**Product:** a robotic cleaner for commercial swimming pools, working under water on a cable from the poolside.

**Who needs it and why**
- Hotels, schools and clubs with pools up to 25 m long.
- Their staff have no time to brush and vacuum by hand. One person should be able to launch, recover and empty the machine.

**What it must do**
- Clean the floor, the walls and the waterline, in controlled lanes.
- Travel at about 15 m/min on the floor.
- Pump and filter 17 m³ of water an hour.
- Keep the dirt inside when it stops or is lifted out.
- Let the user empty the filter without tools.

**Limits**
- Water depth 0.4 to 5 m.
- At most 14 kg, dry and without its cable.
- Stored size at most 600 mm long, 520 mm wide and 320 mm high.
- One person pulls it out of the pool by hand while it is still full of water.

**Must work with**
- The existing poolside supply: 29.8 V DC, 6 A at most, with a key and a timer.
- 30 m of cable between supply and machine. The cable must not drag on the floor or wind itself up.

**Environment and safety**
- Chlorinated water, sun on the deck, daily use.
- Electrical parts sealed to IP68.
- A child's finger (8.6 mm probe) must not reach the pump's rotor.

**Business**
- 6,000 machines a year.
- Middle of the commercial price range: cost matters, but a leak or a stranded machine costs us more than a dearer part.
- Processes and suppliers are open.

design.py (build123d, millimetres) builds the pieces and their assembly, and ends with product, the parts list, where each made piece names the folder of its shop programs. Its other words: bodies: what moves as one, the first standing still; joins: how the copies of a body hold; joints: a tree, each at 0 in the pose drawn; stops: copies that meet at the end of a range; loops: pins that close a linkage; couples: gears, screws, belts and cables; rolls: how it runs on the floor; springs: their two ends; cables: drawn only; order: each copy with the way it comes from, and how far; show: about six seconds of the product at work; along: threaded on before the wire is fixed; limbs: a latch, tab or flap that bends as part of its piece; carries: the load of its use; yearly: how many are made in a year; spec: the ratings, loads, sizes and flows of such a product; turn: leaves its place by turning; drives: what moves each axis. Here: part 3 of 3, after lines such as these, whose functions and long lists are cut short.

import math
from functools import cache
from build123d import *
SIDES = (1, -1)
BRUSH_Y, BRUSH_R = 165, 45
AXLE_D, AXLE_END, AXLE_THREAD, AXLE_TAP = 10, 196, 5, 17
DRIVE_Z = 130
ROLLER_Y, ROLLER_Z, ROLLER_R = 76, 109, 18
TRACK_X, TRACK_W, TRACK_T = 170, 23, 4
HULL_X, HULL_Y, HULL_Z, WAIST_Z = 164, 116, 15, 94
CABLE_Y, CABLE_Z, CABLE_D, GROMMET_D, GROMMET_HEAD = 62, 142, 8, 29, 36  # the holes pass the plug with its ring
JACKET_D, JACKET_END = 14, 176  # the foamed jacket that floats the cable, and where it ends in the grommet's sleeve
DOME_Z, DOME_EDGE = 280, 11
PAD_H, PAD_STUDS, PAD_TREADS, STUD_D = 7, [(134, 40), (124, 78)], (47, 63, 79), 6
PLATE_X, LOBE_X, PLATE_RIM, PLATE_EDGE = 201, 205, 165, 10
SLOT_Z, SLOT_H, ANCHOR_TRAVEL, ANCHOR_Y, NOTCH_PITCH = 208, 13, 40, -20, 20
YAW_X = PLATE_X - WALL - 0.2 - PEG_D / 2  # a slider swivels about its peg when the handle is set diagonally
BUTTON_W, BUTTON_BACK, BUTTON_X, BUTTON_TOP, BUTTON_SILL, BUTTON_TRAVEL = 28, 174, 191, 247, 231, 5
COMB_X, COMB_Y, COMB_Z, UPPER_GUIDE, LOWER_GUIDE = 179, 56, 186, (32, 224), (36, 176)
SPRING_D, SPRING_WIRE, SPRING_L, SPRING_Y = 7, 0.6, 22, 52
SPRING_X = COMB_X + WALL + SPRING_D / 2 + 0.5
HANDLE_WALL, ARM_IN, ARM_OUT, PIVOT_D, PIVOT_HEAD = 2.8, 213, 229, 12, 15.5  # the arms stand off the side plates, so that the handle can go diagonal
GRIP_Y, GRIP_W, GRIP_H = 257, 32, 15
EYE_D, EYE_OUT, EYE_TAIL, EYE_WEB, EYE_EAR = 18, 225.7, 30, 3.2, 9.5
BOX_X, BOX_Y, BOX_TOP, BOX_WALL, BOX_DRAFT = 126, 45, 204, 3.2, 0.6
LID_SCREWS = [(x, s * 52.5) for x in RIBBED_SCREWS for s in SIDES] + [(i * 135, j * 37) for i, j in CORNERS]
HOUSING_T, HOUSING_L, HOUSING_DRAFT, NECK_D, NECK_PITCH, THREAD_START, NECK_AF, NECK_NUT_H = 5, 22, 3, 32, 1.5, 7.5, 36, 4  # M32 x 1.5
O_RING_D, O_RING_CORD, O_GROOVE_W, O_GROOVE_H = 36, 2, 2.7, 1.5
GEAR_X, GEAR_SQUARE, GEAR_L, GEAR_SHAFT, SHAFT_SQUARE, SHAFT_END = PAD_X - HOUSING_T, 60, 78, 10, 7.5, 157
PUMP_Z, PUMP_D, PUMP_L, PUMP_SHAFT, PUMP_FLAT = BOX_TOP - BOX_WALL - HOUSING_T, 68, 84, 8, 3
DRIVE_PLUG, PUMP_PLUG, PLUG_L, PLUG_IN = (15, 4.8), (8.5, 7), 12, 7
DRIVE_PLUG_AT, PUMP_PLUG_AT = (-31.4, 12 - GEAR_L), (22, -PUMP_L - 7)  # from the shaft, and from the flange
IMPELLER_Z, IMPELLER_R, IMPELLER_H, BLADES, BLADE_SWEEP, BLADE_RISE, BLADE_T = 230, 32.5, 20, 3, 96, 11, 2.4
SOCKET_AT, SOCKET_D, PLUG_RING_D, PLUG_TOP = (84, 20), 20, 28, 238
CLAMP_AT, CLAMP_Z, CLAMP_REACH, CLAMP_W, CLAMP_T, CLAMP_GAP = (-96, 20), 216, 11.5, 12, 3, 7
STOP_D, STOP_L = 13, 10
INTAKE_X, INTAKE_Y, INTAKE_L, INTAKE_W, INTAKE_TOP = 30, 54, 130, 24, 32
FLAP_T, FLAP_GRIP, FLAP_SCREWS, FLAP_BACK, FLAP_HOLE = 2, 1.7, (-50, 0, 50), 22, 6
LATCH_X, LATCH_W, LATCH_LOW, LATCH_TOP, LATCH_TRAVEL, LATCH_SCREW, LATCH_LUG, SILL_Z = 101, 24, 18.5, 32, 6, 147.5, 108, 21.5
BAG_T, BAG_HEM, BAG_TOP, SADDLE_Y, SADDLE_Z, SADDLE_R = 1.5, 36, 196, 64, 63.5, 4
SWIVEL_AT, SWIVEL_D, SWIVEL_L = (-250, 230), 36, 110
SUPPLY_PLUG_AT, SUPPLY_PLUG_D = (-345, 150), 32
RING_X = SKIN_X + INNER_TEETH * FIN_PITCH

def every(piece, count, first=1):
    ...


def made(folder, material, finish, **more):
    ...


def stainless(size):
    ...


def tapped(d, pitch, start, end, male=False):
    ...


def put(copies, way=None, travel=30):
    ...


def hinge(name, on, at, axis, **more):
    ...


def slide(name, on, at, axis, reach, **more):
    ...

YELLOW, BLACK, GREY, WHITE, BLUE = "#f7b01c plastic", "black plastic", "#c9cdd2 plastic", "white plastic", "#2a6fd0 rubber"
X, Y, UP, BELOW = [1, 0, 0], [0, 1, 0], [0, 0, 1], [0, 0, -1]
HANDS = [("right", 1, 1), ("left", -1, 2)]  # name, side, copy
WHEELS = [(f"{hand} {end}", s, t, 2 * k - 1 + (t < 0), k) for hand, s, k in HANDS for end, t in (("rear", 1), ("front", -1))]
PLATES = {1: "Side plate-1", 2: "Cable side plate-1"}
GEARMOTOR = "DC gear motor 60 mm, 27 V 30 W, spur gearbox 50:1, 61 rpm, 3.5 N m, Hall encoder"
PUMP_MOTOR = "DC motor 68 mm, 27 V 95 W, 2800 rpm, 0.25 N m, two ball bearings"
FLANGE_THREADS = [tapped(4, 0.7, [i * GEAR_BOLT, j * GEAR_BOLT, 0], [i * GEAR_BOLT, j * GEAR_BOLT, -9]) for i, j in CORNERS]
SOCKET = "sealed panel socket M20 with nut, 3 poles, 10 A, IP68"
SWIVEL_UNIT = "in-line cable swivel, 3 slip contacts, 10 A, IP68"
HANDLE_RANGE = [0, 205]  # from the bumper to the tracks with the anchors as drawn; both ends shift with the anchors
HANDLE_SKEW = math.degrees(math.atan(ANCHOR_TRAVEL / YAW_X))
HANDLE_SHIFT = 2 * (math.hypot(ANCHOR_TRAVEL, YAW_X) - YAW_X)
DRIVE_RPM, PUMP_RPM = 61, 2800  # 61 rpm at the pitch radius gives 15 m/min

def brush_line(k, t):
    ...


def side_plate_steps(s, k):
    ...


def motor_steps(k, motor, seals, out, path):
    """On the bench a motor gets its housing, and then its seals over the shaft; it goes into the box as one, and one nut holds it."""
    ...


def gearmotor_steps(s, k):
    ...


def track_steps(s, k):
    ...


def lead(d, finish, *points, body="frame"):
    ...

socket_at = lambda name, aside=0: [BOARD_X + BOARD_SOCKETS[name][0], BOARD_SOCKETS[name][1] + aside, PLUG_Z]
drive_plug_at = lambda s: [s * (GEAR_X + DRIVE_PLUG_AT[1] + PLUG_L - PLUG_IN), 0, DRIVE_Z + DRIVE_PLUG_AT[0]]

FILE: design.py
pump_plug_at = lambda aside: [PLUG_IN - PLUG_L, PUMP_PLUG_AT[0] + aside, PUMP_Z + PUMP_PLUG_AT[1]]
in_clamp = lambda along: [CLAMP_AT[0] + along, CLAMP_AT[1], CLAMP_Z + CLAMP_GAP / 2]
buttons = lambda down: {"right button": down, "left button": down}
anchors = lambda right, left: {"right anchor.slide": right - ANCHOR_Y, "left anchor.slide": left - ANCHOR_Y}

product = {
    "name": "Commercial robotic pool cleaner",
    "yearly": 6000,
    "pieces": {
        "Hull": made("hull", "ASA", YELLOW),
        "Dome": made("dome", "ASA", YELLOW),
        "Hull float": made("hull_float", "foam", WHITE),  # closed-cell polystyrene of 60 g a litre, like the handle's floats
        "Bumper": made("bumper", "rubber EPDM", "black rubber"),
        "Corner pad": made("corner_pad", "TPE", BLACK),
        "Mirrored corner pad": made("corner_pad_mirrored", "TPE", BLACK),
        "Outlet grille": made("outlet_grille", "ASA", BLACK),
        "Drain flap": made("drain_flap", "rubber EPDM", "black rubber"),
        "Side plate": made("side_plate", "ASA", YELLOW),
        "Cable side plate": made("cable_side_plate", "ASA", YELLOW),
        "Cable grommet": made("cable_grommet", "rubber EPDM", "black rubber"),
        "Motor box": made("motor_box", "PP-GF30", BLACK),
        "Seal housing": made("seal_housing", "brass CW617N", "brass", threads=[tapped(NECK_D, NECK_PITCH, [0, 0, HOUSING_L], [0, 0, THREAD_START], True)]),
        "Box lid": made("box_lid", "PP-GF30", BLACK),
        "Box gasket": made("box_gasket", "rubber EPDM", "black rubber"),
        "Cable clamp": made("cable_clamp", "acetal (POM)", YELLOW),
        "Motor guard": made("motor_guard", "PP", GREY),
        "Impeller": made("impeller", "PA6-GF30", "#e8dcae plastic"),
        "Control board": made("control_board", "FR4", "green"),
        "Drive bush": made("drive_bush", "HDPE", WHITE),
        "Drive pulley": made("drive_pulley", "acetal (POM)", WHITE),
        "Guide roller": made("guide_roller", "acetal (POM)", WHITE),
        "Track": made("track", "TPU", GREY),
        "Brush axle": made("brush_axle", "stainless steel 316", "stainless steel", threads=[tapped(AXLE_THREAD, 0.8, [0, 0, s * AXLE_END], [0, 0, s * (AXLE_END - AXLE_TAP)]) for s in SIDES]),
        "Centre support": made("centre_support", "acetal (POM)", GREY),
        "Brush tube": made("brush_tube", "PVC", GREY),
        "Tube plug": made("tube_plug", "acetal (POM)", WHITE),
        "Brush pulley": made("brush_pulley", "acetal (POM)", WHITE),
        "Inner brush": made("inner_brush", "TPE", GREY),
        "Outer brush": made("outer_brush", "TPE", GREY),
        "Climbing ring": made("climbing_ring", "foam", WHITE),  # open-cell PVA, which soaks through
        "End bush": made("end_bush", "acetal (POM)", WHITE),
        "Anchor slider": made("anchor_slider", "acetal (POM)", YELLOW),
        "Anchor button": made("anchor_button", "ASA", BLACK),
        "Button spring": made("spring", "stainless steel 304", "stainless steel"),
        "Pivot pin": made("pivot_pin", "acetal (POM)", YELLOW),
        "Handle shell": made("handle_shell", "ASA", YELLOW),
        "Handle eye": made("handle_eye", "acetal (POM)", YELLOW),
        "Float": made("float", "foam", WHITE),
        "Bottom lid": made("bottom_lid", "ABS", WHITE),
        "Intake flap": made("intake_flap", "rubber EPDM", "grey rubber"),
        "Lid latch": made("lid_latch", "acetal (POM)", YELLOW),
        "Latch spring": made("spring", "stainless steel 304", "stainless steel"),
        "Bag hoop": made("bag_hoop", "stainless steel 316", "stainless steel"),
        "Bag band": made("bag_band", "felt", "white felt"),
        "Bag gusset": made("bag_gusset", "felt", "white felt"),
        "Bag frame": made("bag_frame", "PP", WHITE),
        "Gearmotor": {"bought": GEARMOTOR, "material": "steel", "finish": "grey zinc steel", "grams": 950, "threads": FLANGE_THREADS},
        "Gearmotor shaft": {**stainless(GEARMOTOR), "grams": 32, "threads": [tapped(4, 0.7, [0, 0, SHAFT_END - GEAR_X], [0, 0, SHAFT_END - GEAR_X - 11])]},
        "Pump motor": {"bought": PUMP_MOTOR, "material": "steel", "finish": "blackened steel", "grams": 1250, "threads": FLANGE_THREADS},
        "Pump motor shaft": {**stainless(PUMP_MOTOR), "grams": 47, "threads": [tapped(4, 0.7, [0, 0, IMPELLER_Z + IMPELLER_H - 3 - PUMP_Z], [0, 0, IMPELLER_Z + IMPELLER_H - 14 - PUMP_Z])]},
        # Each pair of seals is packed with waterproof grease
        "Drive seal": {"bought": "pressure shaft seal BABSL 10 x 22 x 6, fkm, stainless spring, 4 bar at 3000 rpm", "material": "rubber FKM", "finish": "black rubber", "grams": 5},
        "Pump seal": {"bought": "pressure shaft seal BABSL 8 x 22 x 6, fkm, stainless spring, 4 bar at 3000 rpm", "material": "rubber FKM", "finish": "black rubber", "grams": 5},
        "Housing O-ring": {"bought": f"ORING {O_RING_D}x{O_RING_CORD}", "material": "rubber EPDM"},
        "Housing nut": {"bought": "hex lock nut M32x1.5, 36 across flats, 4 high", "material": "brass", "finish": "nickel", "grams": 12, "threads": [tapped(NECK_D, NECK_PITCH, [0, 0, 0], [0, 0, NECK_NUT_H])]},
        "Drive plug": {"bought": "keyed crimp plug, 6 poles, 3 A", "material": "PA6", "finish": WHITE, "grams": 1},
        "Pump plug": {"bought": "keyed crimp plug, 2 poles, 10 A", "material": "PA6", "finish": WHITE, "grams": 1},
        "Cable stop": {"bought": "stop collar 13 x 10, moulded on the cable", "material": "PVC", "finish": BLACK, "grams": 1},
        "Desiccant": {"bought": "silica gel pouch 15 g", "material": "felt", "finish": "#c9a878 felt", "grams": 16},
        "Cable socket": {"bought": SOCKET, "material": "PA6-GF30", "finish": BLACK, "grams": 18, "threads": [tapped(SOCKET_D, 1.5, [0, 0, 0], [0, 0, -13], True), tapped(24, 1.5, [0, 0, 16], [0, 0, 4], True)]},
        "Socket nut": {"bought": "lock nut M20 x 1.5, nylon", "material": "PA6-GF30", "finish": BLACK, "grams": 2, "threads": [tapped(SOCKET_D, 1.5, [0, 0, 0], [0, 0, 5])]},
        "Socket O-ring": {"bought": "ORING 22x2", "material": "rubber EPDM"},
        "Cable plug": {"bought": "moulded cable plug, 3 poles, 10 A, IP68", "material": "PVC", "finish": BLACK, "grams": 12},
        "Plug ring": {"bought": "coupling ring M24 x 1.5 of the cable plug", "material": "acetal (POM)", "finish": WHITE, "grams": 7, "threads": [tapped(24, 1.5, [0, 0, 7], [0, 0, 19])]},
        "Swivel housing": {"bought": SWIVEL_UNIT, "material": "acetal (POM)", "finish": WHITE, "grams": 70},
        "Swivel rotor": {"bought": SWIVEL_UNIT, "material": "acetal (POM)", "finish": WHITE, "grams": 35},
        "Supply plug": {"bought": "keyed twist-lock supply plug, 3 poles, 30 V 10 A", "material": "PA6", "finish": BLACK, "grams": 35},
        **{f"{use} screw": stainless("TAPPING 4.2x16") for use in ("Dome", "Box lid", "Box mount", "Float")},
        **{f"{use} screw": stainless("TAPPING 4.2x13") for use in ("Guard", "Clamp", "Support", "Hull float", "Side plate")},
        "Hull float washer": {**stainless("large washer ISO7093 M5, 15 x 1.2, stainless"), "grams": 1.5},
        **{f"{use} screw": stainless("TAPPING 2.9x9.5") for use in ("Grille", "Board", "Button", "Flap", "Latch")},
        # The machine screws have a thread-locking patch
        **{f"{use} screw": stainless("ISO7045 M4x12") for use in ("Impeller", "Pulley")},
        "Motor screw": stainless("ISO10642 M4x12"),
        "Axle screw": stainless("ISO7045 M5x16"),
        "Pivot screw": stainless("ISO7045 M4x35"),
        "Pivot nut": stainless("ISO10511 M4"),
        "Arm screw": stainless("TAPPING 2.9x13"),
        **{f"{use} washer": {**stainless("large washer ISO7093 M3, 9 x 0.8, stainless"), "grams": 0.35} for use in ("Button", "Flap", "Latch")},
    },
    "bodies": {
        "frame": ["Hull-1"],
        **{f"{hand} track": [f"{p}-{k}" for p in ("Drive pulley", "Gearmotor shaft", "Pulley screw")] for hand, s, k in HANDS},
        **{f"{name} brush": [f"{p}-{n}" for p in ("Brush tube", "Tube plug", "Brush pulley", "Inner brush", "Climbing ring", "Outer brush")] for name, s, t, n, k in WHEELS},
        **{f"{name} roller": [f"Guide roller-{n}"] for name, s, t, n, k in WHEELS},
        "impeller": ["Impeller-1", "Pump motor shaft-1", "Impeller screw-1"],
        **{f"{hand} button": [f"Anchor button-{k}"] for hand, s, k in HANDS},
        **{f"{hand} anchor": [f"{p}-{k}" for p in ("Anchor slider", "Pivot pin", "Pivot screw", "Pivot nut")] for hand, s, k in HANDS},
        "handle": [c for p in ("Handle shell", "Handle eye", "Float", "Float screw", "Arm screw") for c in every(p, 2)],
        "bottom lid": ["Bottom lid-1", "Bag band-1", "Bag frame-1", *every("Flap washer", 6), *every("Flap screw", 6),
                       *[c for p in ("Intake flap", "Latch spring", "Latch washer", "Latch screw", "Bag hoop", "Bag gusset") for c in every(p, 2)]],
        **{f"{hand} latch": [f"Lid latch-{k}"] for hand, s, k in HANDS},
        "swivel": ["Swivel rotor-1"],
    },
    "joins": [
        *[[c, "Dome-1", "snap"] for c in every("Corner pad", 2) + every("Mirrored corner pad", 2)],
        *[[c, "Hull-1", "snap"] for c in every("Drain flap", 4) + every("Bumper", 2)],
        ["Cable grommet-1", PLATES[2], "snap"],
        *[[c, f"Seal housing-{k // 2 + 1}", "press"] for k, c in enumerate(every("Drive seal", 4) + every("Pump seal", 2))],
        *[[f"Drive plug-{k}", f"Gearmotor-{k}", "press"] for hand, s, k in HANDS], ["Pump plug-1", "Pump motor-1", "press"],
        ["Desiccant-1", "Motor box-1", "press"],
        # Sleeves and rings are stretched onto their tubes, between the flanges
        *[[f"{p}-{n}", f"Brush tube-{n}", "press"] for n in range(1, 5) for p in ("Inner brush", "Climbing ring", "Outer brush")],
        *[[c, "Bag band-1", "sew"] for c in every("Bag gusset", 2) + ["Bag frame-1"]],
        ["Bag frame-1", "Bottom lid-1", "snap"],
    ],
    "joints": [
        *[hinge(f"{hand} track", "frame", [s * HULL_X, 0, DRIVE_Z], X) for hand, s, k in HANDS],
        *[hinge(f"{name} brush", "frame", [s * RING_X, t * BRUSH_Y, BRUSH_R], X) for name, s, t, n, k in WHEELS],
        *[hinge(f"{name} roller", "frame", [s * (TRACK_X + TRACK_W / 2), t * ROLLER_Y, ROLLER_Z], X) for name, s, t, n, k in WHEELS],
        hinge("impeller", "frame", [0, 0, BOX_TOP], UP),
        *[slide(f"{hand} button", "frame", [s * COMB_X, 0, SLOT_Z], BELOW, [0, BUTTON_TRAVEL]) for hand, s, k in HANDS],
        # Each anchor is set by itself. Set apart, they swivel on their pegs and the handle slides along its pins.
        *[slide(f"{hand} anchor", "frame", [s * YAW_X, ANCHOR_Y, SLOT_Z], Y, {"slide": [-ANCHOR_TRAVEL - ANCHOR_Y, ANCHOR_TRAVEL - ANCHOR_Y], "turn": [-HANDLE_SKEW, HANDLE_SKEW]}, type="turn-slide", about=UP,
                holds_by=[f"Anchor button-{k}", f"Anchor slider-{k}"], after={"handle.turn": 90, **buttons(BUTTON_TRAVEL)}) for hand, s, k in HANDS],
        slide("handle", "right anchor", [ARM_IN, ANCHOR_Y, SLOT_Z], X, {"slide": [-HANDLE_SHIFT, 0], "turn": HANDLE_RANGE}, type="turn-slide", holds_by="hand"),
        slide("bottom lid", "frame", [0, 0, HULL_Z], BELOW, [0, BAG_TOP], comes_out=True, lifted=True, holds_by=["Lid latch-1", "Hull-1"], after={"right latch": LATCH_TRAVEL, "left latch": LATCH_TRAVEL}),
        *[slide(f"{hand} latch", "bottom lid", [s * LATCH_SCREW, 0, LATCH_LOW], [-s, 0, 0], [0, LATCH_TRAVEL]) for hand, s, k in HANDS],
        hinge("swivel", "frame", [*SWIVEL_AT, SWIVEL_D / 2], Y),
    ],
    "loops": [{"between": ["handle", "left anchor"], "at": [-x, ANCHOR_Y, SLOT_Z], "axis": X} for x in (ARM_IN + 1, EYE_OUT - 1)],
    "stops": [
        *[{"joint": f"{hand} button", "at": at, "between": [f"Anchor button-{k}", PLATES[k]]} for hand, s, k in HANDS for at in (0, BUTTON_TRAVEL)],
        *[{"joint": f"{hand} anchor.slide", "at": t * ANCHOR_TRAVEL - ANCHOR_Y, "between": [f"Anchor slider-{k}", f"Anchor button-{k}"]} for hand, s, k in HANDS for t in SIDES],
        *[{"joint": f"{hand} latch", "at": at, "between": [f"Lid latch-{k}", "Bottom lid-1"]} for hand, s, k in HANDS for at in (0, LATCH_TRAVEL)],
    ],
    "couples": [
        *[{"follows": f"{name} brush", "drive": f"{name.split()[0]} track", "between": [f"Brush pulley-{n}", f"Drive pulley-{k}"], "belt": f"Track-{k}"} for name, s, t, n, k in WHEELS],
        *[{"follows": f"{name} roller", "drive": f"{name.split()[0]} track", "between": [f"Guide roller-{n}", f"Drive pulley-{k}"], "belt": f"Track-{k}", "crossed": True} for name, s, t, n, k in WHEELS],
    ],
    # It runs on tracks and brushes together, and turns by driving the tracks apart
    "rolls": {"along": [0, -1, 0], "wheels": [[f"{name} brush", f"Climbing ring-{n}"] for name, s, t, n, k in WHEELS], "driven_by": "right front brush"},
    "limbs": [{"name": f"{end} flap", "of": f"Intake flap-{k}", "box": [[-INTAKE_L, -INTAKE_W / 2 - 2, -1], [INTAKE_L, INTAKE_W, FLAP_T + 1]], "range": [0, 50],
               "at": [t * INTAKE_X, t * (INTAKE_Y - INTAKE_W / 2 - 2), INTAKE_TOP + FLAP_T], "axis": [t, 0, 0]} for end, t, k in (("rear", 1, 1), ("front", -1, 2))],
    "springs": [
        *[{"copy": f"Button spring-{2 * k - 1 + (t < 0)}", "from": ["frame", [s * SPRING_X, s * t * SPRING_Y, COMB_Z - SPRING_L]], "to": [f"{hand} button", [s * SPRING_X, s * t * SPRING_Y, COMB_Z]]} for hand, s, k in HANDS for t in SIDES],
        *[{"copy": f"Latch spring-{k}", "from": ["bottom lid", [s * LATCH_LUG, 0, LATCH_LOW + 3 + SPRING_D / 2]], "to": [f"{hand} latch", [s * (LATCH_LUG + SPRING_L), 0, LATCH_LOW + 3 + SPRING_D / 2]]} for hand, s, k in HANDS],
    ],
    "drives": [
        *[{"joint": f"{hand} track", "by": [f"Gearmotor-{k}", f"Gearmotor shaft-{k}"], "rated": 3.5, "peak": 6, "speed": 6 * DRIVE_RPM} for hand, s, k in HANDS],
        {"joint": "impeller", "by": ["Pump motor-1", "Pump motor shaft-1"], "rated": 0.25, "peak": 0.5, "speed": 6 * PUMP_RPM},
    ],

    # Rails: the poolside supply gives 29.8 V, 6 A (180 W) by supply plug, swivel, cable plug and socket (10 A each) to J1 and the 6.3 A fuse.
    #   The 30 m of 1.5 mm2 cores (0.7 ohm) leave 27 V at the 4 A of cleaning (pump 3 A, tracks 0.5 A each), and 25.9 V at the 5.6 A of a climb at rated torque.
    #   3.3 V, 0.1 A from the board's step-down converter for the processor, the gyroscope and the encoders; 5.1 V, 8 mA from a Zener diode for Q1's gate driver.
    # Pump motor: 3.5 A rated, switched by Q1 on J2; comparator U7 ends each pulse at 7 A. Gearmotors: 1.3 A rated, bridges U4 and U5 chop at 2.1 A, on J3 and J4,
    #   whose six-core leads also carry the Hall encoders. The peaks are starting torques: chopped, they take 3.2 A (pump) and 0.8 A (each track) from the rail.
    #   U2 reads the rail, and slows the pump when it sags to 25.6 V, which is 6 A. The cable's third core carries the commands. The supply's key stops all drives.
    # The leads are plugged into the board before the motors go in, and into the motors last, from the box's open side.
    # The cable floats by a closed-cell jacket of 0.6 g a cm3, which ends in the grommet; the sheathed cores run on unbroken to the plug.
    "cables": [
        lead(CABLE_D, BLUE, ([*SOCKET_AT, PLUG_TOP], UP), ([59, 45, 271], [-0.75, 0.66, 0]), ([16, 62, 252], [-1, 0.1, -0.5]), ([-32, 42, 228], [-1, -0.7, -0.3]), (in_clamp(CLAMP_W / 2 + STOP_L + 1), [-1, 0, 0]),
             (in_clamp(-7), [-1, 0, 0]), ([-139, 24, 186], [-0.05, 0.25, -1]), ([-146, 48, 153], [-0.5, 0.7, -0.55]), ([-JACKET_END, CABLE_Y, CABLE_Z], [-1, 0, 0])),
        lead(JACKET_D, BLUE, ([-JACKET_END, CABLE_Y, CABLE_Z], [-1, 0, 0]), ([-PLATE_X - 10, CABLE_Y, CABLE_Z], [-1, 0, 0]),
             ([-305, 130, 110], [-0.5, 1, -0.6]), ([-360, 305, 30], [0, 1, -0.2]), ([-305, 360, 21], [1, 0, -0.1]), ([SWIVEL_AT[0], SWIVEL_AT[1] + SWIVEL_L / 2 + 20, SWIVEL_D / 2], [0, -1, 0]),
             ([SWIVEL_AT[0], SWIVEL_AT[1] + SWIVEL_L / 2, SWIVEL_D / 2], [0, -1, 0])),
        lead(JACKET_D, BLUE, ([SWIVEL_AT[0], SWIVEL_AT[1] - SWIVEL_L / 2, SWIVEL_D / 2], [0, -1, 0]), ([-250, 20, JACKET_D / 2], [0, -1, 0]), ([-270, -170, JACKET_D / 2], [-0.5, -1, 0]),
             ([-350, -225, JACKET_D / 2], [-1, 0, 0]), ([-410, -150, JACKET_D / 2], Y), ([-360, 20, JACKET_D / 2], [0.25, 1, 0]), ([*SUPPLY_PLUG_AT, SUPPLY_PLUG_D / 2], Y)),
        lead(4, "red rubber", ([*SOCKET_AT, BOX_TOP - 13], BELOW), ([68, 29, 171], [-1, 0.5, -0.3]), ([20, 37.5, 164], [-1, 0, -0.1]), ([-40, 35, 157], [-1, -0.35, 0]), (socket_at("supply"), UP)),
        *[lead(2.2, colour, (socket_at("pump", 2 * s), BELOW), ([-42 - s * 1.5, 13, 162 + s], [0.25, 1, -0.35]), ([-35 - s, 28 + s, 140], [0.1, 0.1, -1]), ([-31 - s, 26 + s * 1.5, 114], [0.35, -0.2, -1]), (pump_plug_at(2 * s), X))
          for colour, s in (("red rubber", -1), ("black rubber", 1))],
        lead(4, "black rubber", (socket_at("right"), BELOW), ([-41, -35, 156], [1, -0.3, -0.15]), ([0, -37.5, 148], [1, 0, -0.2]), ([62, -36, 128], [1, 0, -0.55]), ([82, -18, 102], [0, 1, -0.45]), (drive_plug_at(1), [-1, 0, 0])),
        lead(4, "black rubber", (socket_at("left"), BELOW), ([-86, -35, 140], [0.15, -0.15, -1]), ([-83, -32, 114], [0, 0.4, -1]), ([-78, -13, 99.5], [0.55, 1, -0.2]), (drive_plug_at(-1), X)),
    ],
    "order": [
        {"group": "box lid", "steps": [put("Box lid-1"), put("Box gasket-1", UP)]},
        {"group": "motor unit", "steps": [
            put("Motor box-1"), put("Socket O-ring-1", UP), put("Cable socket-1", UP), put("Socket nut-1", BELOW, 120),
            put("Control board-1", BELOW, 100), put(every("Board screw", 4), BELOW, 100), put("Desiccant-1", BELOW, 120),
            *[step for hand, s, k in HANDS for step in gearmotor_steps(s, k)],
            *motor_steps(3, ["Pump motor-1", "Pump motor shaft-1"], every("Pump seal", 2), UP, [[0, 0, -160]]),
            *[{"put": [plug], "path": [[s * (PLUG_IN + 2), 0, 0], [0, 0, -30]]} for plug, s in (("Drive plug-1", 1), ("Drive plug-2", -1), ("Pump plug-1", -1))],
            put("@box lid", BELOW), put(every("Box lid screw", len(LID_SCREWS)), BELOW), put("Impeller-1", UP), put("Impeller screw-1", UP)]},
        {"group": "dome", "steps": [put("Dome-1"), put("Outlet grille-1", UP), put(every("Grille screw", 2), UP)]},
        {"group": "handle", "steps": [put("Handle shell-2"), put(every("Float", 2) + every("Handle eye", 2), UP, 110), put("Handle shell-1", UP, 110),
                                      put(["Float screw-1", "Arm screw-1"], UP, 70), put(["Float screw-2", "Arm screw-2"], BELOW, 70)]},
        {"group": "bag", "steps": [put("Bag band-1"), put("Bag gusset-1", X), put("Bag gusset-2", [-1, 0, 0]), put("Bag frame-1", BELOW)]},
        {"group": "filter", "steps": [
            put("Bottom lid-1"), put(every("Intake flap", 2), UP), put(every("Flap washer", 6), UP), put(every("Flap screw", 6), UP),
            put(every("Latch spring", 2), BELOW), put(every("Bag hoop", 2), UP), put("@bag", UP, 180)]},
        put("Hull-1"), *[put(every("Drain flap", 2, 2 * k - 1), [s, 0, 0]) for hand, s, k in HANDS],
        put("@motor unit", UP, 130), put(every("Box mount screw", 4), UP, 120), put("Motor guard-1", BELOW, 180), put(every("Guard screw", 4), BELOW, 70),
        *[put(every(p, 2), UP, 110) for p in ("Hull float", "Hull float washer", "Hull float screw")], put(every("Bumper", 2), UP),
        *brush_line(1, 1), *brush_line(2, -1),
        *[step for hand, s, k in HANDS for step in track_steps(s, k) + side_plate_steps(s, k)],
        # Plug, ring, stop and grommet come on the cable; the first three are led in through the side plate and the hull
        put("Cable plug-1", UP), put("Plug ring-1", UP), put("Cable stop-1", UP), put("Cable clamp-1", UP), put(every("Clamp screw", 2), UP), put("Cable grommet-1", [-1, 0, 0], 50),
        put("@dome", UP, 110), put(every("Dome screw", 4), UP, 80), put(every("Corner pad", 2) + every("Mirrored corner pad", 2), UP),
        put("@handle", Y, 260), *[put(f"{p}-{k}", [s, 0, 0], 50) for hand, s, k in HANDS for p in ("Pivot pin", "Pivot screw")],
        # On the bench the latches go into the lid first, and their ramps snap it shut
        put("@filter", BELOW, BAG_TOP), *[{"put": [f"Lid latch-{k}"], "path": [[-s * LATCH_TRAVEL, 0, 0], [0, 0, -20]]} for hand, s, k in HANDS],
        put(every("Latch washer", 2), BELOW), put(every("Latch screw", 2), BELOW),
        put(["Swivel housing-1", "Swivel rotor-1"], UP), put("Supply plug-1", UP),
    ],
    "show": [
        {"move": {"handle.turn": 90, **buttons(BUTTON_TRAVEL)}, "seconds": 0.8},
        {"move": anchors(ANCHOR_TRAVEL, -ANCHOR_TRAVEL), "seconds": 0.6},
        {"move": {**buttons(0), "impeller": 360, "rear flap": 45, "front flap": 45}, "seconds": 0.3},
        {"move": {"right track": 360, "left track": 360, "impeller": 2520}, "seconds": 1.5, "steady": True},
        {"move": {"right track": 0, "left track": 0, "impeller": 4680, "swivel": 360}, "seconds": 1.5, "steady": True},
        {"move": {**buttons(BUTTON_TRAVEL), "impeller": 5040, "rear flap": 0, "front flap": 0}, "seconds": 0.3},
        {"move": anchors(ANCHOR_Y, ANCHOR_Y), "seconds": 0.6},
        {"move": {"handle.turn": 0, **buttons(0)}, "seconds": 0.8},
    ],
    "carries": [{"on": ["Bottom lid-1"], "newtons": 185}],  # the water that stands on the lid as it leaves the pool
    "spec": {"grams": 12000, "size": [None, None, DOME_Z + PAD_H], "volts": 27, "watts": 170, "ip": 68,
             "loads": [{"on": "Handle shell-1", "newtons": 290, "way": Y, "at": [0, ANCHOR_Y + GRIP_Y, SLOT_Z]}, {"in": "Motor box-1", "bar": 0.5}],
             "flows": [{"of": "water", "bar": 0.1, "in": [INTAKE_X, INTAKE_Y, HULL_Z + 4], "out": [20, 0, DOME_Z - 6], "open": {"rear flap": 50}, "bore": 5}]},
}
